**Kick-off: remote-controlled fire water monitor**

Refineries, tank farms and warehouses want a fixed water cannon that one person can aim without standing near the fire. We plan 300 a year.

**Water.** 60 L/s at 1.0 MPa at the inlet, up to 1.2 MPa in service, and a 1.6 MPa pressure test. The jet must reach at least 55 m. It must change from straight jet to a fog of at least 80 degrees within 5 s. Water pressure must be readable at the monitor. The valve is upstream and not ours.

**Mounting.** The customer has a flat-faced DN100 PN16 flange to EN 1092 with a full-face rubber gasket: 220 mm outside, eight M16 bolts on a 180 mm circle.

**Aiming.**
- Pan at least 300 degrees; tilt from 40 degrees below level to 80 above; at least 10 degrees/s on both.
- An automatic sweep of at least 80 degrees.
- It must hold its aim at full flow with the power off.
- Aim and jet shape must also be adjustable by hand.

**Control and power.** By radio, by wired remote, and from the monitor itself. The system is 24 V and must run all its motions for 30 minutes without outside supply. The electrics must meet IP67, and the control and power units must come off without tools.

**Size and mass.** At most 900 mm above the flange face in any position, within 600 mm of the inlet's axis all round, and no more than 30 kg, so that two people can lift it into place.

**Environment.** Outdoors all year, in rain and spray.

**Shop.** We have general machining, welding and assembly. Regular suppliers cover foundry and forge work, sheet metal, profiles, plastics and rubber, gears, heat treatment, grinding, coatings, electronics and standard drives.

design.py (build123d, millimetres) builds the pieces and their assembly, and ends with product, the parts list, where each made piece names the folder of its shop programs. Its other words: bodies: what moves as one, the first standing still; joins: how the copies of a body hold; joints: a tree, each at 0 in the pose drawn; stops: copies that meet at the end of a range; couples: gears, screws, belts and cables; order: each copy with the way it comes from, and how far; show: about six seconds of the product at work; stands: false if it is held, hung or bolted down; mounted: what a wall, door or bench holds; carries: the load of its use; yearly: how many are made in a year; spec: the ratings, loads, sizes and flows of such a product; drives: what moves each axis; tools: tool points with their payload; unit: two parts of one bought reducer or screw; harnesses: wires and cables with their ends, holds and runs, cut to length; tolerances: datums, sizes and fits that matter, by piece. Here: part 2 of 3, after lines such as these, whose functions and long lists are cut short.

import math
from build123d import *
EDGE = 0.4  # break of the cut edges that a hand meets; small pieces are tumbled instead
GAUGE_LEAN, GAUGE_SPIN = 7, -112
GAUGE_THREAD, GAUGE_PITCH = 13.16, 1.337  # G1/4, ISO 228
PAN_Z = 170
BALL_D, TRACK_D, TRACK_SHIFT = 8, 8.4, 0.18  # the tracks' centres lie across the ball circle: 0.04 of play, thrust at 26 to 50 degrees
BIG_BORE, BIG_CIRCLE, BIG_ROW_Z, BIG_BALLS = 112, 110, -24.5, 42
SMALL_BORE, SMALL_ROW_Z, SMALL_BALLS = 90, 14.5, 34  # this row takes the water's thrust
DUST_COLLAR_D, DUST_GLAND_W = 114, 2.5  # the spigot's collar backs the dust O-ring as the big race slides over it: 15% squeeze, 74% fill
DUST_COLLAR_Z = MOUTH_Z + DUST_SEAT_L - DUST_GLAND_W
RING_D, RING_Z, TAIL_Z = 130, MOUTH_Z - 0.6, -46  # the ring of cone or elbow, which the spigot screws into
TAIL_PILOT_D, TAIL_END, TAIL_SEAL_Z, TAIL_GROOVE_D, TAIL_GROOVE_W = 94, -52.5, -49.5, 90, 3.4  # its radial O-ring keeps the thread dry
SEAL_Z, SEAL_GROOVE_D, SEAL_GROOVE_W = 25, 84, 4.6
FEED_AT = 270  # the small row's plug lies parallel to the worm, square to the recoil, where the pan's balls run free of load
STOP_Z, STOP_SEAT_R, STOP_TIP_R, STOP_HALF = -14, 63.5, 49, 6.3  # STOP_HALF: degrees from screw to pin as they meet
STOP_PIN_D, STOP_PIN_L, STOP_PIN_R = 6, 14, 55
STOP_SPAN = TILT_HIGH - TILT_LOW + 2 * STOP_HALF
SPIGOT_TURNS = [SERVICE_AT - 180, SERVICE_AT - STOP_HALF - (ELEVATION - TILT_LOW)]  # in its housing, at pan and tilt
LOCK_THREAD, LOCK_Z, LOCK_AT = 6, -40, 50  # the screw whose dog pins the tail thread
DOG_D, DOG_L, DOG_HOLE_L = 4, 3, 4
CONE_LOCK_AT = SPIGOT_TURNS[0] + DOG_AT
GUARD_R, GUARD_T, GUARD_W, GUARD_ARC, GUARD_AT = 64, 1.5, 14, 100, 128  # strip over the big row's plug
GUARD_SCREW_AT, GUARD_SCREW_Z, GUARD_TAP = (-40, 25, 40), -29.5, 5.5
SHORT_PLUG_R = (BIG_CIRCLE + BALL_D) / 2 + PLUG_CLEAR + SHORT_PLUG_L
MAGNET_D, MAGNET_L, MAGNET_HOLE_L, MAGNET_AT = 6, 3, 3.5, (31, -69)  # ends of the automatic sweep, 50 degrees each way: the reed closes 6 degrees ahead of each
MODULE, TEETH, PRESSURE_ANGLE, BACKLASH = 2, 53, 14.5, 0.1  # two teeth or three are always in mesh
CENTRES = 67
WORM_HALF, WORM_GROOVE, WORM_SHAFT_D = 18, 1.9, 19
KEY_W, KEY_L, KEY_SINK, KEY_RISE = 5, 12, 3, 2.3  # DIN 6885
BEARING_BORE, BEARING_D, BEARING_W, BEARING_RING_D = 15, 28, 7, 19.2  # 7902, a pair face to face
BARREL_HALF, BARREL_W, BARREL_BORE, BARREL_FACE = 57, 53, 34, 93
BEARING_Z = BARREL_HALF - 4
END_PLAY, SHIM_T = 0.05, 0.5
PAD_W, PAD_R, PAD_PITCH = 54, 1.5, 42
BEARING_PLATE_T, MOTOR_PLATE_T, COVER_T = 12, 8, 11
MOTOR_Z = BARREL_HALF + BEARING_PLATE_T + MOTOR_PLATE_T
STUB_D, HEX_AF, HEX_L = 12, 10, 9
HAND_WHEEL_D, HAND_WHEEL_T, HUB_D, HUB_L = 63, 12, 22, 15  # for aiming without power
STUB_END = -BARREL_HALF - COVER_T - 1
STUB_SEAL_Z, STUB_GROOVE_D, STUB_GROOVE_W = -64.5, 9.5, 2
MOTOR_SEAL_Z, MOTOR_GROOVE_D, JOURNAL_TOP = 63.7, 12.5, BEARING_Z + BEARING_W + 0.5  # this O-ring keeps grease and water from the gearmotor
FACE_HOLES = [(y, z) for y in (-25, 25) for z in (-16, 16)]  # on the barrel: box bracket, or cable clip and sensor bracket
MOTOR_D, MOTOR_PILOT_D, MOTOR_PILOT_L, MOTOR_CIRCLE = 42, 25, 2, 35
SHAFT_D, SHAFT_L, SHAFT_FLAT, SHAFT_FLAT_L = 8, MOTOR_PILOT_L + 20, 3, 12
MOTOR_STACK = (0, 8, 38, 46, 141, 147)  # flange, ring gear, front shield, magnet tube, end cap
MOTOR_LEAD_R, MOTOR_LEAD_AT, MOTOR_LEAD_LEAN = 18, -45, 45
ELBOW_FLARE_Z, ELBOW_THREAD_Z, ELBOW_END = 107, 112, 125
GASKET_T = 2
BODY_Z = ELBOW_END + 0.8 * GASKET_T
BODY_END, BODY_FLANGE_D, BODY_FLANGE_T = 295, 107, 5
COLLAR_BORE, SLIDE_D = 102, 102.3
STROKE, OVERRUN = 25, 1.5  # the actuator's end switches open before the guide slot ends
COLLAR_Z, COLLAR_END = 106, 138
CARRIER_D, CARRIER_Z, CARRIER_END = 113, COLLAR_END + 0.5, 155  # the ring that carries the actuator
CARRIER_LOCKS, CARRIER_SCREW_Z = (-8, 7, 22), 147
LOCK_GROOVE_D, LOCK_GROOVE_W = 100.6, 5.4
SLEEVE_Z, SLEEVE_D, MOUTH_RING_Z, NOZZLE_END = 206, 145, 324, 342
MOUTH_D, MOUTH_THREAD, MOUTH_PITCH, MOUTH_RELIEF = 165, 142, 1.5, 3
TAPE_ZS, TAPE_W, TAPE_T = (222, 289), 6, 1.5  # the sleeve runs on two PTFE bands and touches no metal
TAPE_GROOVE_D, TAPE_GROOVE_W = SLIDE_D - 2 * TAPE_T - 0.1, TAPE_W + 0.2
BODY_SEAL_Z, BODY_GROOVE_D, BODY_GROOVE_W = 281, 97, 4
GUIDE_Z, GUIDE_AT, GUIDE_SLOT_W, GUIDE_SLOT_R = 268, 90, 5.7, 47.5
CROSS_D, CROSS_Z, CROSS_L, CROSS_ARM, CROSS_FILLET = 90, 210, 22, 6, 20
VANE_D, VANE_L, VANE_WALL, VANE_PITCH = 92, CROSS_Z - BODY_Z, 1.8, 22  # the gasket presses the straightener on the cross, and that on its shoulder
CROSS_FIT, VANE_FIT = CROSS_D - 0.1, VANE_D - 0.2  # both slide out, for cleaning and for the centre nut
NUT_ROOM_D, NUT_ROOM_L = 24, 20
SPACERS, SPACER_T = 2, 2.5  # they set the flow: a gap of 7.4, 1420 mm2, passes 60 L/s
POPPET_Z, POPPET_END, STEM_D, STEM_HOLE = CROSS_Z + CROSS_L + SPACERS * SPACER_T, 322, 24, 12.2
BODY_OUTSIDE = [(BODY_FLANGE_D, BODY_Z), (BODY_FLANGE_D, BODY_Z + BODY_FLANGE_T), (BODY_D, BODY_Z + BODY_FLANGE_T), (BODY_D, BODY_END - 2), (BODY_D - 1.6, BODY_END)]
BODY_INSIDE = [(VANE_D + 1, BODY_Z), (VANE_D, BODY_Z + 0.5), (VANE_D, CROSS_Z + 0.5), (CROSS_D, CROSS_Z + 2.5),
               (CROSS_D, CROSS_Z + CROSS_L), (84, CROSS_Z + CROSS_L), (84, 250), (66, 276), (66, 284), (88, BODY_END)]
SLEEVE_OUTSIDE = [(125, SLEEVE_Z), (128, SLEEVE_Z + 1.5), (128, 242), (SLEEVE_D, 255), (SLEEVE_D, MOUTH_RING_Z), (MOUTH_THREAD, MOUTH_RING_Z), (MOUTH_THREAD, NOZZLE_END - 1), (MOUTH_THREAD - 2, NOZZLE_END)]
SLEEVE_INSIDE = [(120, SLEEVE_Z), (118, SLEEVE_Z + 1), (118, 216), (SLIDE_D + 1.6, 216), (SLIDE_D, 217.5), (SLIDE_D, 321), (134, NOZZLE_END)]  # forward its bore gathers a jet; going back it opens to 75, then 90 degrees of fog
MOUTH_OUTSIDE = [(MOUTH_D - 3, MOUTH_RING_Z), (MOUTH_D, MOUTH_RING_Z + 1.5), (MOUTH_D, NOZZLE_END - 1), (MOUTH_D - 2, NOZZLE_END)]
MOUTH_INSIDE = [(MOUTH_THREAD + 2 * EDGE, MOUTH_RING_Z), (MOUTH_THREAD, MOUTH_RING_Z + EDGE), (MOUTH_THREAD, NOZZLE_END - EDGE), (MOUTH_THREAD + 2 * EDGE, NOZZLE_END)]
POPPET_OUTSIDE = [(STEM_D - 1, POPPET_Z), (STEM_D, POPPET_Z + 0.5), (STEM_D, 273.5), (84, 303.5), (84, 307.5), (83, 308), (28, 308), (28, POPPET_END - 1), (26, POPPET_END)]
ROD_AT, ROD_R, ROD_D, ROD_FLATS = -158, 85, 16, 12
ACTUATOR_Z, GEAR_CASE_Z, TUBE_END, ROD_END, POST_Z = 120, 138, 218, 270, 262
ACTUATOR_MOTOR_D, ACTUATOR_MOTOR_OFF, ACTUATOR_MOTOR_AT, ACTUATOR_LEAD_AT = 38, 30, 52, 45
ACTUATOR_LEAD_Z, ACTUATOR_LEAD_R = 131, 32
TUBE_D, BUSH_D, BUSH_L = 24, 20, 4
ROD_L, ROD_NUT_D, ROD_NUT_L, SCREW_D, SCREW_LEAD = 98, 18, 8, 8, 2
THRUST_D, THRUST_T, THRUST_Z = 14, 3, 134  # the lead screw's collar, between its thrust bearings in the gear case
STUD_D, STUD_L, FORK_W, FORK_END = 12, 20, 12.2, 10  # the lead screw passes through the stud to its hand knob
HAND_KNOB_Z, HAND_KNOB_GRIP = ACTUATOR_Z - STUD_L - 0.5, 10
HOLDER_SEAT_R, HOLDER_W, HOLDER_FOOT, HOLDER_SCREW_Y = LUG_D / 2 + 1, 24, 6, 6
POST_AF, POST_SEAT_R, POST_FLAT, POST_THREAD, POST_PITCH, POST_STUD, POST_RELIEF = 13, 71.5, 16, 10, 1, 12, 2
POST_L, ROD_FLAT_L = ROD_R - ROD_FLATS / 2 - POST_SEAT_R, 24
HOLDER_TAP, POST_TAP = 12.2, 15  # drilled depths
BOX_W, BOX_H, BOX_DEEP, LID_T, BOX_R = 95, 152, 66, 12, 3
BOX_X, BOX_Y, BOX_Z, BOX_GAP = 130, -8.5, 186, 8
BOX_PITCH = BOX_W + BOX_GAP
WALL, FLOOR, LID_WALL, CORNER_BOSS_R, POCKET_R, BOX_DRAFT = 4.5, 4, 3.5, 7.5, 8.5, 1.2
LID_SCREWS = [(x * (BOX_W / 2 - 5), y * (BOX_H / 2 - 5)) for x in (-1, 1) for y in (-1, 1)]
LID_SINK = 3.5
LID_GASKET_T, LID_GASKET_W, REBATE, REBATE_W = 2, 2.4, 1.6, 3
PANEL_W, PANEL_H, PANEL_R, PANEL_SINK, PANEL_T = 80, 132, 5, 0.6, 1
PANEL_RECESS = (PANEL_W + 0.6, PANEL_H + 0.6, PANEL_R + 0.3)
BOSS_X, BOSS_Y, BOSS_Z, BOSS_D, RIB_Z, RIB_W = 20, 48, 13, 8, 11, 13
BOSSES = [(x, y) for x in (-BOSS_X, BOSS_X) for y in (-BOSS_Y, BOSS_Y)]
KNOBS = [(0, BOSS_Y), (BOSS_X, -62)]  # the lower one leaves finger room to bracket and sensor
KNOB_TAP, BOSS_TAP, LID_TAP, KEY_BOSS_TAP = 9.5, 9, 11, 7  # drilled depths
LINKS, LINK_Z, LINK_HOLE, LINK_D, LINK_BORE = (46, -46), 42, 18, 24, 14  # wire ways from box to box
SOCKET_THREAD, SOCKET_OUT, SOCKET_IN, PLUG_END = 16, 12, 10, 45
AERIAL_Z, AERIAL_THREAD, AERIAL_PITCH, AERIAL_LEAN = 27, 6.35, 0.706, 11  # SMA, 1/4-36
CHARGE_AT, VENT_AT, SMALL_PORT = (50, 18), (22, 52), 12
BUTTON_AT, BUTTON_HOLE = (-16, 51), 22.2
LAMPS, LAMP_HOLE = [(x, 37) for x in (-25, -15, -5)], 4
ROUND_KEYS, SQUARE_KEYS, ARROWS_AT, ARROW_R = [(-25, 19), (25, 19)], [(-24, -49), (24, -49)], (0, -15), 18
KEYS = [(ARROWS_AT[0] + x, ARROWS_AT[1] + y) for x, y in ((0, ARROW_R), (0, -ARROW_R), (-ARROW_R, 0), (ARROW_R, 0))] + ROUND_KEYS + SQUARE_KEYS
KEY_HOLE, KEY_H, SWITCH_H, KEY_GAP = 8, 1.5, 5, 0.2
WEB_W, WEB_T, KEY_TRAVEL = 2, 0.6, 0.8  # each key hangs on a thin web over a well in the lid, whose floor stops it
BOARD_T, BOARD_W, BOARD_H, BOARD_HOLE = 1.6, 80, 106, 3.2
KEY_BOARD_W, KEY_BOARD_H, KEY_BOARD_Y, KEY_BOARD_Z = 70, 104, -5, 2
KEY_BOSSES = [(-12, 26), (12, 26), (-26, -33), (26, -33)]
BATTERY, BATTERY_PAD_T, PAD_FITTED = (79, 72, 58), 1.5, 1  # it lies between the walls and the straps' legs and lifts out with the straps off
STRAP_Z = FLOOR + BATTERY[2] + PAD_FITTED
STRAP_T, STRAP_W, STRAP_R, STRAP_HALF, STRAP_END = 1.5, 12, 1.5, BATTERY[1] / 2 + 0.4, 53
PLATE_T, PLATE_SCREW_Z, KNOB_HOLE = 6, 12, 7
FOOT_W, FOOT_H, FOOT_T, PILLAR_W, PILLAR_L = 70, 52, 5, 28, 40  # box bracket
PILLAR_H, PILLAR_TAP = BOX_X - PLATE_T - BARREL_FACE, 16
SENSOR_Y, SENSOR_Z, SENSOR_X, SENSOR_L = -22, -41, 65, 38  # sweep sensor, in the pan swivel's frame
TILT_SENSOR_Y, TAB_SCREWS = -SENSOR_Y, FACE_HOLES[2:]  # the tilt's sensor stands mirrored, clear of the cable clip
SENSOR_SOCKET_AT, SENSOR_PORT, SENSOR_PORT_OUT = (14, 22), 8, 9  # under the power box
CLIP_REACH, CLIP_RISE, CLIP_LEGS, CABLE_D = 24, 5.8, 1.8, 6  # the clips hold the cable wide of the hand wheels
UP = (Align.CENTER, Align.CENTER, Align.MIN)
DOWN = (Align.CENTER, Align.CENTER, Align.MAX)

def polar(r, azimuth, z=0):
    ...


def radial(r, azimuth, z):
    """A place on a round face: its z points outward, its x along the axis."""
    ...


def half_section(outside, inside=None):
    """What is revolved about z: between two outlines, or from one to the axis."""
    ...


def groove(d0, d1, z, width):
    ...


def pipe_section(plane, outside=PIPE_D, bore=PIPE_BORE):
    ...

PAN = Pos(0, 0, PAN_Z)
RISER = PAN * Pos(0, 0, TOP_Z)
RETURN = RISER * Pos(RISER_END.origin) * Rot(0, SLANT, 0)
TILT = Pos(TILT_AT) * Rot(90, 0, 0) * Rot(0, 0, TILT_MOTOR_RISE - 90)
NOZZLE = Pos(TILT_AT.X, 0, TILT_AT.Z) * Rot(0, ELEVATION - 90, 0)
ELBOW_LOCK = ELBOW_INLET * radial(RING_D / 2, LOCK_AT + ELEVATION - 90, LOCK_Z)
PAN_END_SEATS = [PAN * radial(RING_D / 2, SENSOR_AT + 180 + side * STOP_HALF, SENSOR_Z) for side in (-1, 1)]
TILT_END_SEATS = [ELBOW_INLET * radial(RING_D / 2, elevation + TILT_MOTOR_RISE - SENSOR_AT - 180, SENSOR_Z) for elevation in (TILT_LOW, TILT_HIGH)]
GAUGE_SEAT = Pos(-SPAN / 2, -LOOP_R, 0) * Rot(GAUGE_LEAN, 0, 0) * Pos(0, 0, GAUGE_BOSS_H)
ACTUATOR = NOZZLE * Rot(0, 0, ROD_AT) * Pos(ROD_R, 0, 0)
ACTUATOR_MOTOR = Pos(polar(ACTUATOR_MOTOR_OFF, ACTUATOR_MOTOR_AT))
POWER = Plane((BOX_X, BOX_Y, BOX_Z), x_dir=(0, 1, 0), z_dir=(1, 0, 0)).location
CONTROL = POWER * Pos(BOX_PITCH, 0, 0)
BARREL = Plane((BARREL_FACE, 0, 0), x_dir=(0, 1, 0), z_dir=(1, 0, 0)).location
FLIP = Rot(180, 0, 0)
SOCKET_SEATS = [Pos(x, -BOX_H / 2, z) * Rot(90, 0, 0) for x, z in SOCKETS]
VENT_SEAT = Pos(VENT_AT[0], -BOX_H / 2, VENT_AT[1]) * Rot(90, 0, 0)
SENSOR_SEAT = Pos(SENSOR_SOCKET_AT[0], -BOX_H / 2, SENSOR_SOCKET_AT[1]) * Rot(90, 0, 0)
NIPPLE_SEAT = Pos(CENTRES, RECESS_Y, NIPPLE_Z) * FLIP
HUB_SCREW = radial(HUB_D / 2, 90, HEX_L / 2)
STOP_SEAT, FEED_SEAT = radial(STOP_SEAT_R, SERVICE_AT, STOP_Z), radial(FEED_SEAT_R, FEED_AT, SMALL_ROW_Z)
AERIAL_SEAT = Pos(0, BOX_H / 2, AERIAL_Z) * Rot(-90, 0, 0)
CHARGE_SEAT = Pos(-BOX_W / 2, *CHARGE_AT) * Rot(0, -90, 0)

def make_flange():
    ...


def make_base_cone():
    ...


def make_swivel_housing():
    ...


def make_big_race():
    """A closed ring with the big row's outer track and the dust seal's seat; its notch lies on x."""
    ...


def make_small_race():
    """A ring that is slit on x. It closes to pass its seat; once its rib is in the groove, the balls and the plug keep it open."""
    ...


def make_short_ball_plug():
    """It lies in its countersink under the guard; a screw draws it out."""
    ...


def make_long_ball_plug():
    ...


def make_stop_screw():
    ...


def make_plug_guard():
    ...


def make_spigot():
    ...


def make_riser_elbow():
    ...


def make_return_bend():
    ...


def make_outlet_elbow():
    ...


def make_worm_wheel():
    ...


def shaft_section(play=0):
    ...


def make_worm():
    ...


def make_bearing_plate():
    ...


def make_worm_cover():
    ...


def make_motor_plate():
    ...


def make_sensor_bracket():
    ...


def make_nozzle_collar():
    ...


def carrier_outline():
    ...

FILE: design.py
def make_actuator_ring():
    with BuildPart() as ring:
        extrude(carrier_outline(), CARRIER_END - CARRIER_Z)
        chamfer(ring.edges().group_by(Axis.Z)[-1], 0.8)
        with Locations(Pos(0, 0, CARRIER_Z) * FLIP):
            CounterSinkHole(COLLAR_BORE / 2, COLLAR_BORE / 2 + 0.5, counter_sink_angle=90)
        with Locations(radial(HOLDER_SEAT_R, ROD_AT, CARRIER_SCREW_Z)), Locations((0, -HOLDER_SCREW_Y), (0, HOLDER_SCREW_Y)):
            Hole(2, HOLDER_TAP)
        with Locations(*[radial(CARRIER_D / 2, a, CARRIER_SCREW_Z) for a in CARRIER_LOCKS]):
            Hole(2.5, 8)
    return ring.part


def guide_slot():
    with BuildSketch(Plane(radial(GUIDE_SLOT_R, GUIDE_AT, GUIDE_Z - STROKE / 2))) as slot:
        SlotCenterToCenter(STROKE + 2 * OVERRUN, GUIDE_SLOT_W)
    return slot.sketch


def make_nozzle_body():
    with BuildPart() as body:
        revolve(half_section(BODY_OUTSIDE, BODY_INSIDE), Axis.Z)
        revolve(groove(LOCK_GROOVE_D, BODY_FLANGE_D, CARRIER_SCREW_Z, LOCK_GROOVE_W), Axis.Z, mode=Mode.SUBTRACT)
        revolve(groove(BODY_GROOVE_D, BODY_FLANGE_D, BODY_SEAL_Z, BODY_GROOVE_W), Axis.Z, mode=Mode.SUBTRACT)
        for z in TAPE_ZS:
            revolve(groove(TAPE_GROOVE_D, BODY_FLANGE_D, z, TAPE_GROOVE_W), Axis.Z, mode=Mode.SUBTRACT)
        extrude(guide_slot(), 5, mode=Mode.SUBTRACT)
    return body.part


def make_sleeve():
    with BuildPart() as sleeve:
        revolve(half_section(SLEEVE_OUTSIDE, SLEEVE_INSIDE), Axis.Z)
        revolve(groove(MOUTH_THREAD - 2.4, MOUTH_D, MOUTH_RING_Z + MOUTH_RELIEF / 2, MOUTH_RELIEF), Axis.Z, mode=Mode.SUBTRACT)
        with Locations(radial(SLEEVE_D / 2, GUIDE_AT, GUIDE_Z)):
            Hole(4, 26)
        with Locations(radial(POST_SEAT_R, ROD_AT, POST_Z)):
            Box(POST_FLAT, 2 * POST_FLAT, 3, align=UP, mode=Mode.SUBTRACT)
            Hole(POST_THREAD / 2, POST_TAP)
    return sleeve.part


def make_mouth_ring():
    with BuildPart() as ring:
        revolve(half_section(MOUTH_OUTSIDE, MOUTH_INSIDE), Axis.Z)
    return ring.part


def make_poppet():
    with BuildPart() as poppet:
        revolve(half_section(POPPET_OUTSIDE, [(STEM_HOLE, POPPET_Z), (STEM_HOLE, POPPET_END)]), Axis.Z)
    return poppet.part


def cross_section(d=CROSS_FIT):
    with BuildSketch() as section:
        Rectangle(2 * d, CROSS_ARM)
        Rectangle(CROSS_ARM, 2 * d)
        fillet(section.vertices().sort_by_distance((0, 0, 0))[:4], CROSS_FILLET)
        Circle(d / 2, mode=Mode.INTERSECT)
    return section.sketch


def make_cross_support():
    with BuildPart() as cross:
        extrude(cross_section(), CROSS_L)
        revolve(half_section([(VANE_D, 0), (VANE_D, CROSS_L - 1.6), (VANE_D - 3.2, CROSS_L)]), Axis.Z, mode=Mode.INTERSECT)  # lead-in
        Hole(STEM_HOLE / 2)
    return cross.part


def vane_section(d=VANE_FIT):
    with BuildSketch() as cells:
        with GridLocations(VANE_PITCH, VANE_PITCH, 4, 4):
            Rectangle(VANE_PITCH - VANE_WALL, VANE_PITCH - VANE_WALL)
        Circle(VANE_D / 2 - 3, mode=Mode.INTERSECT)
        fillet(cells.vertices(), 1)
    with BuildSketch() as section:
        Circle(d / 2)
        add(cells.sketch, mode=Mode.SUBTRACT)
    return section.sketch


def make_flow_straightener():
    with BuildPart() as straightener:
        extrude(vane_section(), VANE_L)
        chamfer(straightener.edges().group_by(Axis.Z)[-1].sort_by(SortBy.LENGTH)[-1], 0.5)
        with Locations((0, 0, VANE_L)):
            Hole(NUT_ROOM_D / 2, NUT_ROOM_L)
    return straightener.part


def make_nozzle_gasket():
    with BuildPart() as gasket:
        extrude(pipe_section(Plane.XY, BODY_FLANGE_D), GASKET_T)
    return gasket.part


def fork_slot():
    with BuildSketch(Plane.XY.offset(COLLAR_Z)) as slot:
        with Locations((FORK_END / 2, 0)):
            SlotCenterToCenter(FORK_END, FORK_W)
    return slot.sketch


def make_actuator_holder():
    """It reaches back over the collar, and takes the actuator's stud in its fork."""
    seat, corner = HOLDER_SEAT_R - ROD_R, (Align.MIN, Align.CENTER, Align.MIN)
    with BuildPart() as holder:
        with Locations((seat, 0, COLLAR_Z)):
            Box(FORK_END - seat, HOLDER_W, ACTUATOR_Z - COLLAR_Z, align=corner)
            Box(HOLDER_FOOT, HOLDER_W, CARRIER_END - COLLAR_Z, align=corner)
        extrude(fork_slot(), ACTUATOR_Z - COLLAR_Z, mode=Mode.SUBTRACT)
        with Locations(radial(seat + HOLDER_FOOT, 0, CARRIER_SCREW_Z)), Locations((0, -HOLDER_SCREW_Y), (0, HOLDER_SCREW_Y)):
            CounterSinkHole(2.25, 4.6, HOLDER_FOOT, 90)
    return holder.part


def make_rod_post():
    with BuildPart() as post:
        extrude(hex_socket(0, POST_AF), POST_L)
        Cylinder(POST_THREAD / 2, POST_STUD, align=DOWN)
        chamfer(post.edges().group_by(Axis.Z)[0], 0.7)
        revolve(groove(POST_THREAD - 1.6, POST_AF, -POST_RELIEF / 2, POST_RELIEF), Axis.Z, mode=Mode.SUBTRACT)
        Hole(2.5)
    return post.part


# ================================================================ boxes
def bracket_foot():
    with BuildSketch() as foot:
        Rectangle(FOOT_W, FOOT_H)
        with Locations((SENSOR_Y, SENSOR_Z + 5)):
            Rectangle(16, 26)
        fillet(foot.vertices().group_by(Axis.Y)[1].sort_by(Axis.X)[2], 7)
        fillet(foot.vertices().group_by(Axis.Y)[0], 7)
        Polygon((-FOOT_W / 2, -FOOT_H / 2), (SENSOR_Y - 8, SENSOR_Z - 1), (SENSOR_Y, -FOOT_H / 2), align=None)
    return foot.sketch


def make_box_bracket():
    with BuildPart() as bracket:
        extrude(bracket_foot(), FOOT_T)
        Box(PILLAR_W, PILLAR_L, PILLAR_H, align=UP)
        with Locations(*FACE_HOLES):
            Hole(2.75)
        with Locations((SENSOR_Y, SENSOR_Z)):
            Hole(4)
        with Locations((0, -PLATE_SCREW_Z, PILLAR_H), (0, PLATE_SCREW_Z, PILLAR_H)):
            Hole(3, PILLAR_TAP)
    return bracket.part


PLATE_SCREWS = [(-BOX_Y, PAN_Z - BOX_Z + s * PLATE_SCREW_Z) for s in (-1, 1)]
PLATE_KNOBS = [(x + k * BOX_PITCH, y) for k in (0, 1) for x, y in KNOBS]


def plate_outline():
    (left, top), (right, bottom) = PLATE_KNOBS[0], PLATE_KNOBS[-1]
    with BuildSketch() as outline:
        with Locations(((left + right) / 2, (top + bottom) / 2)):
            Rectangle(right - left + 20, top - bottom + 20)
            with Locations((8, 0)):
                Rectangle(66, 78, mode=Mode.SUBTRACT)
        fillet(outline.vertices(), 8)
    return outline.sketch


def make_box_plate():
    with BuildPart() as plate:
        extrude(plate_outline(), -PLATE_T)
        with Locations(*PLATE_KNOBS):
            Hole(KNOB_HOLE / 2)
        with Locations(*PLATE_SCREWS):
            CounterSinkHole(3.3, 6.8, counter_sink_angle=90)
    return plate.part


def box_room(grow=0):
    """The pocket of box and lid, which passes inside the corner screws."""
    with BuildSketch() as room:
        Rectangle(BOX_W - 2 * WALL, BOX_H - 2 * WALL)
        with Locations(*LID_SCREWS):
            Circle(CORNER_BOSS_R, mode=Mode.SUBTRACT)
        fillet(room.vertices(), POCKET_R)
        if grow:
            offset(amount=grow)
    return room.sketch


def box_hollow(top=BOX_DEEP):
    """The inside as cast, round the ribs for the knobs and the bosses for board or straps."""
    lean = math.tan(math.radians(BOX_DRAFT))
    with BuildPart() as hollow:
        extrude(Pos(0, 0, top) * box_room((top - BOX_DEEP) * lean), FLOOR - top, taper=BOX_DRAFT)
        with BuildSketch(Plane.XY.offset(FLOOR)):
            with Locations((0, BOSS_Y), (0, -BOSS_Y)):
                SlotCenterToCenter(2 * BOSS_X, RIB_W)
            with Locations((BOSS_X, -BOSS_Y)):
                Rectangle(RIB_W, BOX_H / 2 - BOSS_Y, align=(Align.CENTER, Align.MAX))
        extrude(amount=RIB_Z - FLOOR, taper=3 * BOX_DRAFT, mode=Mode.SUBTRACT)
        fillet(hollow.edges().group_by(Axis.Z)[0], 2)
        with Locations(*[(x, y, RIB_Z) for x, y in BOSSES]):
            Cone(BOSS_D / 2 + 0.5, BOSS_D / 2, BOSS_Z - RIB_Z, align=UP, mode=Mode.SUBTRACT)
    return hollow.part


def box_shell(link_side):
    with BuildPart() as box:
        with BuildSketch():
            RectangleRounded(BOX_W, BOX_H, BOX_R)
        extrude(amount=BOX_DEEP)
        chamfer(box.edges().group_by(Axis.Z)[0], EDGE)
        add(box_hollow(), mode=Mode.SUBTRACT)
        with Locations(*KNOBS):
            Hole(3, KNOB_TAP)
        with Locations(*[(x, y, BOSS_Z) for x, y in BOSSES]):
            Hole(1.5, BOSS_TAP)
        with Locations(*[(x, y, BOX_DEEP) for x, y in LID_SCREWS]):
            Hole(1.5, LID_TAP)
        with Locations(*[Pos(link_side * BOX_W / 2, y, LINK_Z) * Rot(0, 90, 0) for y in LINKS]):
            Hole(LINK_HOLE / 2, 2 * WALL)
    return box.part


def make_power_box():
    with BuildPart() as box:
        add(box_shell(1))
        with Locations(CHARGE_SEAT, VENT_SEAT):
            Hole(SMALL_PORT / 2, WALL + 2)
        with Locations(SENSOR_SEAT):
            Hole(SENSOR_PORT / 2, WALL + 2)
    return box.part


def make_control_box():
    with BuildPart() as box:
        add(box_shell(-1))
        with Locations(*SOCKET_SEATS):
            Hole(SOCKET_THREAD / 2, WALL + 2)
        with Locations(AERIAL_SEAT):
            Hole(AERIAL_THREAD / 2, WALL + 2)
    return box.part

def lid_shell():
    with BuildPart() as lid:
        with BuildSketch():
            RectangleRounded(BOX_W, BOX_H, BOX_R)
        extrude(amount=LID_T)
        chamfer(lid.edges().group_by(Axis.Z)[-1], 0.8)
        extrude(box_room(), LID_T - LID_WALL, mode=Mode.SUBTRACT)
        extrude(box_room(REBATE_W), REBATE, mode=Mode.SUBTRACT)
        with BuildSketch(Plane.XY.offset(LID_T)):
            RectangleRounded(*PANEL_RECESS)
        extrude(amount=-PANEL_SINK, mode=Mode.SUBTRACT)
        with Locations(*[(x, y, LID_T) for x, y in LID_SCREWS]):
            CounterBoreHole(1.7, 3, LID_SINK)
    return lid.part


def make_power_lid():
    with BuildPart() as lid:
        add(lid_shell())
        with Locations(BUTTON_AT):
            Hole(BUTTON_HOLE / 2)
    return lid.part


def key_outlines(grow=0):
    with BuildSketch() as keys:
        with Locations(ARROWS_AT), PolarLocations(ARROW_R, 4):
            Polygon((-5, -9), (13, 0), (-5, 9), align=None)
        fillet(keys.vertices(), 1)
        with Locations(*ROUND_KEYS):
            Circle(9.5)
        with Locations(*SQUARE_KEYS):
            RectangleRounded(17, 17, 2)
        if grow:
            offset(amount=grow)
    return keys.sketch


def make_control_lid():
    with BuildPart() as lid:
        add(lid_shell())
        with Locations(*[(x, y, KEY_BOARD_Z) for x, y in KEY_BOSSES]):
            Cylinder(BOSS_D / 2, LID_T - LID_WALL - KEY_BOARD_Z, align=UP)
            Hole(1.5, KEY_BOSS_TAP)
        extrude(Pos(0, 0, LID_T - PANEL_SINK) * key_outlines(WEB_W), -KEY_TRAVEL, mode=Mode.SUBTRACT)
        with Locations(*KEYS):
            Hole(KEY_HOLE / 2)
        with Locations(*LAMPS):
            Hole(LAMP_HOLE / 2)
    return lid.part


def make_lid_gasket():
    with BuildPart() as gasket:
        extrude(box_room(LID_GASKET_W + 0.3), LID_GASKET_T)
        extrude(box_room(0.3), LID_GASKET_T, mode=Mode.SUBTRACT)
    return gasket.part


def make_rating_plate():
    with BuildPart() as plate:
        with BuildSketch():
            RectangleRounded(PANEL_W, PANEL_H, PANEL_R)
            with Locations(BUTTON_AT):
                Circle(BUTTON_HOLE / 2 + 0.2, mode=Mode.SUBTRACT)
        extrude(amount=PANEL_T)
    return plate.part


def keypad_face():
    """The sheet with its eight raised keys."""
    with BuildPart() as face:
        with BuildSketch():
            RectangleRounded(PANEL_W, PANEL_H, PANEL_R)
            with Locations(*LAMPS):
                Circle(LAMP_HOLE / 2, mode=Mode.SUBTRACT)
        extrude(amount=PANEL_T)
        extrude(key_outlines(WEB_W), PANEL_T - WEB_T, mode=Mode.SUBTRACT)
        extrude(key_outlines(), PANEL_T + KEY_H)
    return face.part


def make_keypad():
    with BuildPart() as keypad:
        add(keypad_face())
        with Locations(*KEYS):  # a plunger over each switch
            Cone(1.5, 1.8, LID_T - PANEL_SINK - KEY_BOARD_Z - SWITCH_H - KEY_GAP, align=DOWN)
    return keypad.part


LINK_OUTSIDE = [(LINK_HOLE - 1.1, -WALL), (LINK_HOLE - 0.1, 0.5 - WALL), (LINK_HOLE - 0.1, 0), (LINK_D, 0), (LINK_D, BOX_GAP), (LINK_HOLE - 0.1, BOX_GAP),
                (LINK_HOLE - 0.1, BOX_GAP + WALL - 0.5), (LINK_HOLE - 1.1, BOX_GAP + WALL)]


def make_box_link():
    with BuildPart() as link:
        revolve(half_section(LINK_OUTSIDE), Axis.Z)
        Hole(LINK_BORE / 2)
    return link.part


def make_battery_strap():
    half, top, foot = STRAP_HALF + STRAP_T / 2, STRAP_Z + STRAP_T / 2, BOSS_Z + STRAP_T / 2
    with BuildPart() as strap:
        with BuildLine(Plane.YZ) as hat:
            FilletPolyline((-STRAP_END, foot), (-half, foot), (-half, top), (half, top), (half, foot), (STRAP_END, foot), radius=STRAP_R + STRAP_T / 2)
        with BuildSketch(Plane((0, -STRAP_END, foot), (1, 0, 0), (0, 1, 0))):
            Rectangle(STRAP_W, STRAP_T)
        sweep(path=hat.line)
        with Locations(*[(0, y, foot) for _, y in BOSSES[:2]]):
            Hole(2, STRAP_T)
    return strap.part


def make_battery_pad():
    with BuildPart() as pad:
        with BuildSketch():
            RectangleRounded(BATTERY[0] - 10, BATTERY[1] - 10, 3)
        extrude(amount=BATTERY_PAD_T)
    return pad.part


def make_control_board():
    with BuildPart() as board:
        with BuildSketch():
            Rectangle(BOARD_W, BOARD_H)
            with Locations(*BOSSES):
                Circle(BOARD_HOLE / 2, mode=Mode.SUBTRACT)
        extrude(amount=BOARD_T)
    return board.part


def make_key_board():
    with BuildPart() as board:
        with BuildSketch():
            with Locations((0, KEY_BOARD_Y)):
                Rectangle(KEY_BOARD_W, KEY_BOARD_H)
            with Locations(*KEY_BOSSES):
                Circle(BOARD_HOLE / 2, mode=Mode.SUBTRACT)
        extrude(amount=BOARD_T)
    return board.part


# ================================================================ bought units
def make_turned(outside, inside=None):
    with BuildPart() as part:
        revolve(half_section(outside, inside), Axis.Z)
    return part.part


def make_gearmotor_flange():
    with BuildPart() as flange:
        Cylinder(MOTOR_D / 2, MOTOR_STACK[1], align=UP)
        Cylinder(MOTOR_PILOT_D / 2 - 0.03, MOTOR_PILOT_L, align=DOWN)
        Hole(SHAFT_D / 2 + 0.02)
        with PolarLocations(MOTOR_CIRCLE / 2, 4):
            Hole(2, 6)
    return flange.part


def make_gearmotor_section(k):
    with BuildPart() as section:
        with Locations((0, 0, MOTOR_STACK[k])):
            Cylinder(MOTOR_D / 2, MOTOR_STACK[k + 1] - MOTOR_STACK[k], align=UP)
        chamfer(section.edges().filter_by(GeomType.CIRCLE), 0.3)
    return section.part


def make_gearmotor_cap():
    z0, z1 = MOTOR_STACK[-2:]
    with BuildPart() as cap:
        revolve(half_section([(MOTOR_D, z0), (MOTOR_D, z1 - 1), (MOTOR_D - 2, z1), (22, z1), (21, z1 + 2)]), Axis.Z)
        with Locations((0, 0, z1)), PolarLocations(16, 2, 15):  # tie screws
            Hole(3.2, 2.5)
            Cylinder(2.6, 2.5, align=DOWN)
            Box(3.4, 0.8, 2, mode=Mode.SUBTRACT)
            Box(0.8, 3.4, 2, mode=Mode.SUBTRACT)
        with Locations(polar(MOTOR_LEAD_R, MOTOR_LEAD_AT, z1)):  # notch for the leads
            Hole(3.5, 1.5)
    return cap.part


def make_gearmotor_shaft():
    with BuildPart() as shaft:
        with Locations((0, 0, SHAFT_FLAT_L - SHAFT_L)):
            Cylinder(SHAFT_D / 2 - 0.02, SHAFT_L - SHAFT_FLAT_L + MOTOR_STACK[1] - 0.1, align=UP)
        extrude(Pos(0, 0, -SHAFT_L) * shaft_section(0.02), SHAFT_FLAT_L)
    return shaft.part


def make_actuator_case():
    with BuildPart() as case:
        with BuildSketch(Plane.XY.offset(ACTUATOR_Z)):
            Circle(TUBE_D / 2)
            with Locations(ACTUATOR_MOTOR):
                Circle(ACTUATOR_MOTOR_D / 2 + 1)
            Rectangle(ACTUATOR_MOTOR_OFF, TUBE_D, rotation=ACTUATOR_MOTOR_AT, align=(Align.MIN, Align.CENTER))
        extrude(amount=GEAR_CASE_Z - ACTUATOR_Z)
        with Locations(ACTUATOR_MOTOR * Pos(0, 0, GEAR_CASE_Z)):
            Cylinder(ACTUATOR_MOTOR_D / 2, TUBE_END - 1 - GEAR_CASE_Z, align=UP)
        fillet(case.edges().group_by(Axis.Z)[-1], 2)
        with Locations(ACTUATOR_MOTOR * Pos(0, 0, GEAR_CASE_Z + 26)):  # seam between its gearbox and motor
            Torus(ACTUATOR_MOTOR_D / 2, 0.4, mode=Mode.SUBTRACT)
        with Locations(ACTUATOR_MOTOR * radial(ACTUATOR_LEAD_R, ACTUATOR_LEAD_AT, ACTUATOR_LEAD_Z)):  # cable nipple
            add(make_turned([(10, -14), (10, -8), (7, -8), (7, -6), (9, -6), (9, -3), (7, -3), (7, 0)]))
        with Locations(ACTUATOR_MOTOR * Pos(0, 0, ACTUATOR_Z)), PolarLocations(15, 3, 75):  # case screws
            Cylinder(2.5, 1.5, align=DOWN)
        with Locations((0, 0, ACTUATOR_Z)):
            Cylinder(STUD_D / 2, STUD_L, align=DOWN)
        with BuildSketch(Plane.XY.offset(GEAR_CASE_Z)):  # fluted tube
            Circle(TUBE_D / 2 - 0.2)
            with PolarLocations(TUBE_D / 2, 8):
                Circle(1, mode=Mode.SUBTRACT)
        extrude(amount=TUBE_END + BUSH_L / 2 - GEAR_CASE_Z)
        with Locations((0, 0, TUBE_END)):
            Cylinder(BUSH_D / 2, BUSH_L, align=UP, mode=Mode.SUBTRACT)
            CounterBoreHole(ROD_D / 2 + 0.05, ROD_NUT_D / 2 + 0.05, ROD_NUT_L + STROKE, TUBE_END - GEAR_CASE_Z - 5)
            Hole(SCREW_D / 2 + 0.03)
        with Locations((0, 0, THRUST_Z)):
            Cylinder(THRUST_D / 2 + 0.2, THRUST_T + 0.1, mode=Mode.SUBTRACT)
    return case.part


def make_actuator_screw():
    with BuildPart() as screw:  # without its thread and gears
        with Locations((0, 0, HAND_KNOB_Z - HAND_KNOB_GRIP)):
            Cylinder(SCREW_D / 2, TUBE_END - HAND_KNOB_Z + HAND_KNOB_GRIP, align=UP)
        with Locations((0, 0, THRUST_Z)):
            Cylinder(THRUST_D / 2, THRUST_T)
    return screw.part


def make_actuator_rod():
    with BuildPart() as rod:
        with Locations((0, 0, ROD_END)):
            Cylinder(ROD_D / 2, ROD_L, align=DOWN)
        with Locations((0, 0, TUBE_END)):
            Cylinder(ROD_NUT_D / 2, ROD_NUT_L, align=DOWN)
        with Locations((0, 0, TUBE_END + STROKE)):
            Cylinder(SCREW_D / 2 + 0.05, ROD_L, align=DOWN, mode=Mode.SUBTRACT)
        chamfer(rod.edges().group_by(Axis.Z)[-1], 1)
        with Locations(*[radial(ROD_FLATS / 2, a, POST_Z) for a in (0, 180)]):
            Box(2 * (ROD_FLAT_L + POST_Z - ROD_END), ROD_D, 3, align=UP, mode=Mode.SUBTRACT)
            Hole(2.75, ROD_FLATS)
    return rod.part


def make_gauge_stem():
    with BuildPart() as stem:
        Box(14, 14, 14, align=UP)
        Cylinder(GAUGE_THREAD / 2, 12, align=DOWN)
        chamfer(stem.edges().group_by(Axis.Z)[0], 0.7)
        Cylinder(1.5, 12, align=DOWN, mode=Mode.SUBTRACT)
    return stem.part


def make_gauge_case():
    with BuildPart() as case:  # without its movement
        revolve(half_section([(62, 14), (62, 39), (68, 39), (68, 46)], [(0, 14), (0, 38), (57, 38), (57, 45), (55, 45), (55, 46)]), Axis.Z)
        fillet([e for e in case.edges().filter_by(GeomType.CIRCLE) if e.radius > 30 and abs(e.center().Z - 39) > 1], 3)
        with Locations(radial(31, 90, 26)):
            Hole(4, 4)
    return case.part


def make_gauge_dial():
    with BuildPart() as dial:
        with BuildSketch(Plane.XY.offset(38)):
            Circle(28.4)
            Circle(1, mode=Mode.SUBTRACT)
            with PolarLocations(24, 51, -45, 270, endpoint=True):
                Rectangle(2.5, 0.4, mode=Mode.SUBTRACT)
            with PolarLocations(23, 11, -45, 270, endpoint=True):
                Rectangle(4.6, 0.8, mode=Mode.SUBTRACT)
        extrude(amount=1)
    return dial.part


def make_gauge_pointer():
    with BuildPart() as pointer:
        with BuildSketch(Plane.XY.offset(40)):
            Circle(2.5)
            Polygon((-3.5, -9), (3.5, -9), (0.9, -2), (0.4, 22), (-0.4, 22), (-0.9, -2), align=None, rotation=135)
        extrude(amount=1)
        with Locations((0, 0, 38)):
            Cylinder(1, 2, align=UP)
    return pointer.part


def make_button():
    with BuildPart() as button:
        revolve(half_section([(20, -30), (20, -16), (22, -16), (22, 0), (25, 0), (25, 1.4), (23.4, 2.2), (19.4, 2.2), (19.4, 1.6), (16, 1.6), (16, 2.4)]), Axis.Z)
        with Locations(*[(x, 0, -30) for x in (-6, -2, 2, 6)]):  # solder tags
            Box(0.5, 2.8, 5, align=DOWN)
    return button.part


def make_panel_socket(thread, out, inside, flats):
    with BuildPart() as socket:
        Cylinder(thread / 2, inside, align=DOWN)
        Cylinder(thread / 2, out, align=UP)
        with BuildSketch():
            RegularPolygon(flats / 2, 6, major_radius=False)
        extrude(amount=3)
    return socket.part


def make_plug():
    with BuildPart() as plug:
        revolve(half_section([(20, 4), (20, 17), (17, 17), (17, 30), (19, 30), (19, 40), (13, PLUG_END)], [(SOCKET_THREAD, 4), (SOCKET_THREAD, SOCKET_OUT), (0, SOCKET_OUT), (0, PLUG_END)]), Axis.Z)
        with PolarLocations(10, 12):
            Cylinder(0.9, PLUG_END, align=UP, mode=Mode.SUBTRACT)
    return plug.part


def make_socket_cap(thread, tab):
    with BuildPart() as cap:
        revolve(half_section([(22, 3.5), (22, 14), (19, 16)], [(thread, 3.5), (thread, SOCKET_OUT), (0, SOCKET_OUT), (0, 16)]), Axis.Z)
        with PolarLocations(11.3, 12, 15):
            Cylinder(0.9, 16, align=UP, mode=Mode.SUBTRACT)
        with BuildSketch(Plane.YZ):  # the loop of its tether
            with Locations((-9.5 - tab / 2, 8)):
                SlotOverall(tab, 8)
                SlotOverall(tab - 3, 5, mode=Mode.SUBTRACT)
        extrude(amount=2.5, both=True)
    return cap.part


def make_hanging_cap():
    """The spare socket's cap, on its tether."""
    with BuildPart() as cap:
        revolve(groove(SOCKET_THREAD - 0.2, 20, 3.75, 1.5), Axis.Z)
        with Locations((0, 9, 3.75)):
            Box(3, 22, 1.5, align=(Align.CENTER, Align.MIN, Align.CENTER))
        with Locations((0, 30.25, 3)):
            Box(3, 1.5, 22, align=UP)
        with Locations(Pos(0, 36, 33) * Rot(90, 0, 0)):
            add(make_turned([(20, 0), (20, 11), (17, 13)], [(SOCKET_THREAD, 0), (SOCKET_THREAD, 9), (0, 9), (0, 13)]))
    return cap.part


def make_aerial():
    with BuildPart() as aerial:
        revolve(half_section([(10, 3), (10, 16), (9, 25)], [(AERIAL_THREAD, 3), (AERIAL_THREAD, 10), (0, 10), (0, 25)]), Axis.Z)
        with Locations(Pos(0, 0, 27) * Rot(AERIAL_LEAN, 0, 0)):
            Sphere(4.4)
            add(make_turned([(8, 0), (9, 3), (7, 72), (8, 74), (8, 82), (5, 84)]))
    return aerial.part


def make_knob(d, height, stud=0):
    with BuildPart() as knob:
        revolve(half_section([(14, 0), (14, height - 12), (d, height - 11), (d, height - 2), (d - 4, height)]), Axis.Z)
        if stud:
            Cylinder(3, stud, align=DOWN)
        else:
            Hole(SCREW_D / 2, HAND_KNOB_GRIP)
    return knob.part


def make_hand_wheel():
    top = HUB_L + HAND_WHEEL_T
    with BuildPart() as wheel:
        with BuildSketch(Plane.XY.offset(HUB_L)) as rim:
            Circle(HAND_WHEEL_D / 2)
            with PolarLocations(HAND_WHEEL_D / 2 + 7, 8):
                Circle(10, mode=Mode.SUBTRACT)
            fillet(rim.vertices(), 3)
        extrude(amount=HAND_WHEEL_T)
        chamfer(wheel.edges().filter_by(Plane.XY), 1.5)
        Cylinder(HUB_D / 2, HUB_L, align=UP)
        with Locations((0, 0, top)):
            Cone(HUB_D / 2, HUB_D, 4, align=DOWN, mode=Mode.SUBTRACT)
        extrude(hex_socket(0, HEX_AF + 0.1), HEX_L + 1, mode=Mode.SUBTRACT)
        with Locations(HUB_SCREW):
            Hole(2, HUB_D / 2 - 4)
    return wheel.part


def make_battery():
    with BuildPart() as battery:
        Box(*BATTERY, align=UP)
        fillet(battery.edges().filter_by(Axis.X), 8)
    return battery.part


def make_cable_clip():
    with BuildPart() as clip:
        with BuildSketch(Plane.XZ):
            Rectangle(CLIP_REACH + 6, CLIP_LEGS, align=Align.MIN)
            with Locations((0, CLIP_RISE)):
                Circle(CLIP_RISE - 0.1)
                Circle(CABLE_D / 2, mode=Mode.SUBTRACT)
        extrude(amount=6, both=True)
        with Locations((CLIP_REACH, 0)):
            Hole(2.65)
    return clip.part


# ================================================================ standard parts
CAP_HEADS = {2: (3.8, 1.5), 3: (5.5, 2.5), 4: (7, 3), 5: (8.5, 4), 12: (18, 10)}  # ISO 4762: head, key


def hex_socket(z, flats):
    with BuildSketch(Plane.XY.offset(z)) as socket:
        RegularPolygon(flats / 2, 6, major_radius=False)
    return socket.sketch


def make_cap_screw(d, length):
    head, key = CAP_HEADS[d]
    with BuildPart() as screw:
        revolve(half_section([(0.8 * d, -length), (d, 0.1 * d - length), (d, 0), (head, 0), (head, 0.9 * d), (head - 0.2 * d, d)]), Axis.Z)
        extrude(hex_socket(d, key), -0.55 * d, mode=Mode.SUBTRACT)
    return screw.part


def make_countersunk_screw(d, length, key):
    with BuildPart() as screw:
        revolve(half_section([(0.8 * d, -length), (d, 0.1 * d - length), (d, -0.62 * d), (2.24 * d, 0)]), Axis.Z)
        extrude(hex_socket(0, key), -0.43 * d, mode=Mode.SUBTRACT)
    return screw.part


def make_set_screw(d, length, dog_d=0, dog_l=0):
    tip = [(dog_d, -length), (dog_d, dog_l - length), (d, dog_l + (d - dog_d) / 2 - length)] if dog_d else [(d - 1.2, -length), (d, 0.6 - length)]
    with BuildPart() as screw:
        revolve(half_section(tip + [(d, 0)]), Axis.Z)
        extrude(hex_socket(0, d / 2), -min(0.5 * length, 0.6 * d), mode=Mode.SUBTRACT)
    return screw.part


def make_nut(d, flats, height, collar=0):
    with BuildPart() as nut:
        extrude(hex_socket(0, flats), height)
        Cylinder(flats / 2 - 0.6, height + collar, align=UP)
        Hole(d / 2)
    return nut.part


def make_ring(bore, outside, width):
    with BuildPart() as ring:
        extrude(pipe_section(Plane.XY, outside, bore), width)
    return ring.part


def make_o_ring(bore, cord):
    with BuildPart() as ring:
        Torus((bore + cord) / 2, cord / 2)
    return ring.part


def make_grease_nipple():
    with BuildPart() as nipple:
        revolve(half_section([(4.8, -5.5), (6, -4.9), (6, 3), (4.9, 4.4), (4.9, 5.8), (6.5, 6.8), (6.5, 7.9), (3.2, 10.5)]), Axis.Z)
        extrude(hex_socket(0, 7), 3)
    return nipple.part


def make_ball():
    with BuildPart() as ball:
        Sphere(BALL_D / 2)
    return ball.part


def make_key():
    with BuildPart() as key:
        with BuildSketch():
            SlotOverall(KEY_L, KEY_W)
        extrude(amount=KEY_W)
    return key.part


# ================================================================ places; of each pair but the clips, the first is the pan's and the second the tilt's
SWIVELS = [PAN, TILT]
SPIGOTS = [swivel * Rot(0, 0, turn) for swivel, turn in zip(SWIVELS, SPIGOT_TURNS)]
DRIVES = [swivel * Pos(CENTRES, 0, 0) * Rot(end, 0, 0) for swivel, end in zip(SWIVELS, (90, -90))]
WORMS = [drive * Rot(0, 0, 180 + TEETH * turn * way) for drive, turn, way in zip(DRIVES, SPIGOT_TURNS, (1, -1))]
MOTORS = [drive * Pos(0, 0, MOTOR_Z) * Rot(0, 0, turn) for drive, turn in zip(DRIVES, (0, 90))]
BEARINGS = [drive * end * Pos(0, 0, BEARING_Z) for drive in DRIVES for end in (Pos(), FLIP * Pos(0, 0, SHIM_T))]
PAD_SCREWS = [Pos(x * PAD_PITCH / 2, y * PAD_PITCH / 2) for x in (-1, 1) for y in (-1, 1)]
WASHER_T = 1.2
# swivel, circle, height, feed hole, and degrees from it; the farthest ball of a row goes in first
BALLS = [(swivel, circle / 2, z, feed, (k - count // 2) * 360 / count) for swivel in SWIVELS
         for circle, z, feed, count in ((BIG_CIRCLE, BIG_ROW_Z, GUARD_AT, BIG_BALLS), (SMALL_BORE, SMALL_ROW_Z, FEED_AT, SMALL_BALLS))
         for k in sorted(range(count), key=lambda k, count=count: -abs(k - count // 2))]
GUARD_SCREWS = [swivel * radial(GUARD_R + GUARD_T, GUARD_AT + a, GUARD_SCREW_Z) for swivel in SWIVELS for a in GUARD_SCREW_AT]
STOP_PINS = [spigot * radial(STOP_PIN_R - STOP_PIN_L, a, STOP_Z) for spigot, a in ((SPIGOTS[0], 0), (SPIGOTS[1], 0), (SPIGOTS[1], STOP_SPAN))]
LOCK_SCREWS = [place * Pos(0, 0, -1) for place in (PAN * radial(RING_D / 2, CONE_LOCK_AT, LOCK_Z), NOZZLE * ELBOW_LOCK)]
MAGNETS = [PAN * radial(RING_D / 2 - MAGNET_HOLE_L, a, SENSOR_Z) for a in MAGNET_AT]
END_MAGNETS = [seat * Pos(0, 0, -MAGNET_HOLE_L) for seat in PAN_END_SEATS + [NOZZLE * seat for seat in TILT_END_SEATS]]
HAND_WHEELS = [worm * Pos(0, 0, STUB_END) * FLIP for worm in WORMS]
COLLAR_SCREWS = [NOZZLE * radial(LOCK_GROOVE_D / 2 + 5, a, CARRIER_SCREW_Z) for a in CARRIER_LOCKS]
GUIDE_SCREW = NOZZLE * radial(GUIDE_SLOT_R + 25.5, GUIDE_AT, GUIDE_Z)
POST = NOZZLE * radial(POST_SEAT_R, ROD_AT, POST_Z)
GAUGE = RETURN * GAUGE_SEAT * Rot(0, 0, GAUGE_SPIN)
BOXES = [POWER, CONTROL]
LIDS = [box * Pos(0, 0, BOX_DEEP) for box in BOXES]
PANELS = [lid * Pos(0, 0, LID_T - PANEL_SINK) for lid in LIDS]
BUTTON = PANELS[0] * Pos(*BUTTON_AT, PANEL_T)
SENSOR = PAN * Pos(SENSOR_X, SENSOR_Y, SENSOR_Z) * Rot(0, 90, 0)
TILT_SENSOR = TILT * Pos(SENSOR_X, TILT_SENSOR_Y, SENSOR_Z) * Rot(0, 90, 0)
CLIPS = [TILT * BARREL * Pos(*FACE_HOLES[0]) * Rot(0, 0, 90) * Pos(-CLIP_REACH, 0), DRIVES[0] * FLIP * Pos(0, PAD_PITCH / 2, BARREL_HALF + COVER_T) * Rot(0, 0, -90) * Pos(-CLIP_REACH, 0)]

if __name__ == "__main__":
    housing, spigot, wheel, worm, guard = make_swivel_housing(), make_spigot(), make_worm_wheel(), make_worm(), make_plug_guard()
    bearing_plate, motor_plate, worm_cover = make_bearing_plate(), make_motor_plate(), make_worm_cover()
    ball, strap, link, lid_gasket, plug = make_ball(), make_battery_strap(), make_box_link(), make_lid_gasket(), make_plug()
    pad_screw, cover_screw, motor_screw, lid_screw, board_screw = make_cap_screw(5, 30), make_cap_screw(5, 20), make_cap_screw(4, 8), make_cap_screw(3, 16), make_cap_screw(3, 6)
    assembly = Compound(children=[
        Pos() * make_flange(),  # Flange-1
        Pos() * make_base_cone(),  # Base cone-1
        *[place * make_ring(0, MAGNET_D, MAGNET_L) for place in MAGNETS],  # Sweep magnet
        *[place * make_ring(0, MAGNET_D, MAGNET_L) for place in END_MAGNETS],  # End magnet
        RISER * make_riser_elbow(),  # Riser elbow-1
        RETURN * make_return_bend(),  # Return bend-1
        NOZZLE * make_outlet_elbow(),  # Outlet elbow-1
        *[place * housing for place in SWIVELS],  # Swivel housing
        *[place * Rot(0, 0, GUARD_AT) * make_big_race() for place in SWIVELS],  # Big race
        *[place * Rot(0, 0, FEED_AT) * make_small_race() for place in SWIVELS],  # Small race
        *[place * spigot for place in SPIGOTS],  # Spigot
        *[place * wheel for place in SPIGOTS],  # Worm wheel
        *[place * radial(SMALL_BORE / 2 - KEY_SINK, 0, 0) * make_key() for place in SPIGOTS],  # Wheel key
        *[place * make_turned([(4.8, 0), (STOP_PIN_D, 0.6), (STOP_PIN_D, STOP_PIN_L - 0.6), (4.8, STOP_PIN_L)]) for place in STOP_PINS],  # Stop pin
        *[place * Pos(0, 0, TAIL_SEAL_Z) * make_o_ring(TAIL_GROOVE_D, 2.5) for place in SWIVELS],  # Tail O-ring
        *[place * Pos(0, 0, SEAL_Z) * make_o_ring(SEAL_GROOVE_D, 3.5) for place in SWIVELS],  # Water O-ring
        *[place * Pos(0, 0, DUST_COLLAR_Z + DUST_GLAND_W / 2) * make_o_ring(111, 2) for place in SWIVELS],  # Dust O-ring
        *[place * make_set_screw(LOCK_THREAD, 12, DOG_D, DOG_L) for place in LOCK_SCREWS],  # Lock screw
        *[swivel * Pos(polar(r, feed + away, z)) * ball for swivel, r, z, feed, away in BALLS],  # Swivel ball
        *[place * radial(SHORT_PLUG_R, GUARD_AT, BIG_ROW_Z) * make_short_ball_plug() for place in SWIVELS],  # Short ball plug
        *[place * FEED_SEAT * make_long_ball_plug() for place in SWIVELS],  # Long ball plug
        *[place * STOP_SEAT * make_stop_screw() for place in SWIVELS],  # Stop screw
        *[place * Rot(0, 0, GUARD_AT - GUARD_ARC / 2) * guard for place in SWIVELS],  # Plug guard
        *[place * make_cap_screw(2, 4) for place in GUARD_SCREWS],  # Guard screw
        *[place * worm for place in WORMS],  # Worm
        *[place * Pos(0, 0, STUB_SEAL_Z) * make_o_ring(STUB_GROOVE_D, 1.5) for place in WORMS],  # Worm O-ring
        *[place * Pos(0, 0, MOTOR_SEAL_Z) * make_o_ring(MOTOR_GROOVE_D, 1.5) for place in WORMS],  # Motor O-ring
        *[place * make_hand_wheel() for place in HAND_WHEELS],  # Hand wheel
        *[place * HUB_SCREW * make_set_screw(4, 6) for place in HAND_WHEELS],  # Hub screw
        *[place * make_ring(BEARING_BORE, BEARING_RING_D, BEARING_W) for place in BEARINGS],  # Bearing inner ring
        *[place * make_ring(BEARING_RING_D + 0.1, BEARING_D, BEARING_W) for place in BEARINGS],  # Bearing outer ring
        *[place * FLIP * Pos(0, 0, BEARING_Z) * make_ring(BEARING_BORE, WORM_SHAFT_D, SHIM_T) for place in DRIVES],  # Shim
        *[place * Pos(0, 0, BARREL_HALF) * bearing_plate for place in DRIVES],  # Bearing plate
        *[place * Pos(0, 0, BARREL_HALF + BEARING_PLATE_T) * motor_plate for place in DRIVES],  # Motor plate
        *[place * FLIP * Pos(0, 0, BARREL_HALF) * worm_cover for place in DRIVES],  # Worm cover
        *[place * FLIP * Pos(0, 0, BARREL_HALF + COVER_T) * at * cover_screw for place in DRIVES for at in PAD_SCREWS],  # Cover screw
        *[place * at * make_ring(5.1, 9.2, WASHER_T) for place in MOTORS for at in PAD_SCREWS],  # Spring washer
        *[place * Pos(0, 0, WASHER_T) * at * pad_screw for place in MOTORS for at in PAD_SCREWS],  # Pad screw
        *[place * Pos(polar(MOTOR_CIRCLE / 2, a, -3)) * FLIP * motor_screw for place in MOTORS for a in range(0, 360, 90)],  # Motor screw
        *[place * make_gearmotor_flange() for place in MOTORS],  # Gearmotor flange
        *[place * make_gearmotor_section(1) for place in MOTORS],  # Gearmotor gearbox
        *[place * make_gearmotor_section(2) for place in MOTORS],  # Gearmotor shield
        *[place * make_gearmotor_section(3) for place in MOTORS],  # Gearmotor stator
        *[place * make_gearmotor_cap() for place in MOTORS],  # Gearmotor cap
        *[place * Pos(0, 0, MOTOR_Z) * make_gearmotor_shaft() for place in WORMS],  # Gearmotor shaft
        *[place * NIPPLE_SEAT * make_grease_nipple() for place in SWIVELS],  # Grease nipple
        GAUGE * make_gauge_stem(),  # Gauge stem-1
        GAUGE * make_gauge_case(),  # Gauge case-1
        GAUGE * make_gauge_dial(),  # Gauge dial-1
        GAUGE * make_gauge_pointer(),  # Gauge pointer-1
        GAUGE * Pos(0, 0, 43) * make_ring(0, 57, 2),  # Gauge window-1
        GAUGE * radial(31, 90, 26) * make_turned([(8, -4), (8, 0), (13, 0), (13, 1.5), (10, 3)]),  # Gauge fill plug-1
        NOZZLE * Pos(0, 0, ELBOW_END - 0.1 * GASKET_T) * make_nozzle_gasket(),  # Nozzle gasket-1
        NOZZLE * make_nozzle_collar(),  # Nozzle collar-1
        NOZZLE * make_actuator_ring(),  # Actuator ring-1
        *[place * make_set_screw(5, 5) for place in COLLAR_SCREWS],  # Collar screw
        NOZZLE * make_nozzle_body(),  # Nozzle body-1
        NOZZLE * Pos(0, 0, BODY_Z) * make_flow_straightener(),  # Flow straightener-1
        NOZZLE * Pos(0, 0, CROSS_Z) * make_cross_support(),  # Cross support-1

        *[NOZZLE * Pos(0, 0, CROSS_Z + CROSS_L + k * SPACER_T) * make_ring(13, STEM_D, SPACER_T) for k in range(SPACERS)],  # Poppet spacer
        NOZZLE * make_poppet(),  # Poppet-1
        NOZZLE * Pos(0, 0, POPPET_END) * make_cap_screw(12, 130),  # Centre screw-1
        NOZZLE * Pos(0, 0, CROSS_Z) * FLIP * make_nut(12, 18, 10.8, 3.6),  # Centre nut-1
        NOZZLE * Pos(0, 0, BODY_SEAL_Z) * make_o_ring(BODY_GROOVE_D, 3),  # Sleeve O-ring-1
        *[NOZZLE * Pos(0, 0, z - TAPE_W / 2) * make_ring(TAPE_GROOVE_D, TAPE_GROOVE_D + 2 * TAPE_T, TAPE_W) for z in TAPE_ZS],  # Guide band
        NOZZLE * make_sleeve(),  # Sleeve-1
        NOZZLE * make_mouth_ring(),  # Mouth ring-1
        GUIDE_SCREW * make_set_screw(8, 25, 5.5, 4),  # Guide screw-1
        ACTUATOR * make_actuator_holder(),  # Actuator holder-1
        *[NOZZLE * radial(HOLDER_SEAT_R + HOLDER_FOOT - 0.12, ROD_AT, CARRIER_SCREW_Z) * Pos(0, s * HOLDER_SCREW_Y) * make_countersunk_screw(4, 14, 2.5) for s in (-1, 1)],  # Holder screw
        ACTUATOR * make_actuator_case(),  # Actuator case-1
        ACTUATOR * make_actuator_rod(),  # Actuator rod-1
        ACTUATOR * Pos(0, 0, TUBE_END) * make_ring(ROD_D + 0.1, BUSH_D, BUSH_L),  # Actuator bush-1
        ACTUATOR * make_actuator_screw(),  # Actuator screw-1
        ACTUATOR * Pos(0, 0, COLLAR_Z) * FLIP * make_nut(STUD_D, 19, 5),  # Actuator nut-1
        ACTUATOR * Pos(0, 0, HAND_KNOB_Z) * FLIP * make_knob(40, 16),  # Actuator knob-1
        POST * make_rod_post(),  # Rod post-1
        NOZZLE * radial(ROD_R + ROD_FLATS / 2, ROD_AT, POST_Z) * make_cap_screw(5, 20),  # Rod screw-1
        PAN * BARREL * make_box_bracket(),  # Box bracket-1
        *[PAN * BARREL * Pos(*at, FOOT_T) * make_cap_screw(5, 12) for at in FACE_HOLES],  # Bracket screw
        SENSOR * make_ring(0, 8, SENSOR_L),  # Sweep sensor-1
        PAN * BARREL * Pos(SENSOR_Y, SENSOR_Z) * FLIP * make_nut(8, 13, 4),  # Sensor nut-1
        TILT * BARREL * make_sensor_bracket(),  # Sensor bracket-1
        *[TILT * BARREL * Pos(*at, FOOT_T) * make_cap_screw(5, 12) for at in TAB_SCREWS],  # Bracket screw
        TILT_SENSOR * make_ring(0, 8, SENSOR_L),  # Tilt sensor-1
        TILT * BARREL * Pos(TILT_SENSOR_Y, SENSOR_Z) * FLIP * make_nut(8, 13, 4),  # Sensor nut-2
        POWER * make_box_plate(),  # Box plate-1
        *[POWER * Pos(*at, -0.08) * make_countersunk_screw(6, 16, 4) for at in PLATE_SCREWS],  # Plate screw
        *[box * Pos(*KNOBS[0], -PLATE_T) * FLIP * make_knob(40, 22, 12) for box in BOXES],  # Upper knob
        *[box * Pos(*KNOBS[1], -PLATE_T) * FLIP * make_knob(22, 13, 12) for box in BOXES],  # Lower knob
        POWER * make_power_box(),  # Power box-1
        CONTROL * make_control_box(),  # Control box-1
        *[POWER * Pos(BOX_W / 2, y, LINK_Z) * Rot(0, 90, 0) * link for y in LINKS],  # Box link
        *[lid * Pos(0, 0, (REBATE - LID_GASKET_T) / 2) * lid_gasket for lid in LIDS],  # Lid gasket
        LIDS[0] * make_power_lid(),  # Power lid-1
        LIDS[1] * make_control_lid(),  # Control lid-1
        *[lid * Pos(*at, LID_T - LID_SINK) * lid_screw for lid in LIDS for at in LID_SCREWS],  # Lid screw
        PANELS[0] * make_rating_plate(),  # Rating plate-1
        PANELS[1] * make_keypad(),  # Keypad-1
        *[PANELS[1] * Pos(*at, PANEL_T) * make_turned([(LAMP_HOLE - 0.1, -8), (LAMP_HOLE - 0.1, 0), (6, 0), (5.4, 0.8), (3, 1.4)]) for at in LAMPS],  # Light pipe
        BUTTON * make_button(),  # Power button-1
        LIDS[0] * Pos(*BUTTON_AT, LID_T - LID_WALL) * FLIP * make_nut(22, 25, 3),  # Button nut-1
        POWER * Pos(0, 0, STRAP_Z - BATTERY_PAD_T) * make_battery_pad(),  # Battery pad-1
        POWER * Pos(0, 0, FLOOR) * make_battery(),  # Battery-1
        *[POWER * Pos(x, 0) * strap for x, _ in BOSSES[::2]],  # Battery strap
        *[POWER * Pos(*at, BOSS_Z + STRAP_T) * board_screw for at in BOSSES],  # Inside screw
        CONTROL * Pos(0, 0, BOSS_Z) * make_control_board(),  # Control board-1
        *[CONTROL * Pos(*at, BOSS_Z + BOARD_T) * board_screw for at in BOSSES],  # Inside screw
        LIDS[1] * Pos(0, 0, KEY_BOARD_Z - BOARD_T) * make_key_board(),  # Key board-1
        *[LIDS[1] * Pos(*at, KEY_BOARD_Z - BOARD_T) * FLIP * board_screw for at in KEY_BOSSES],  # Inside screw
        *[CONTROL * seat * make_panel_socket(SOCKET_THREAD, SOCKET_OUT, SOCKET_IN, 19) for seat in SOCKET_SEATS[:3]],  # Panel socket
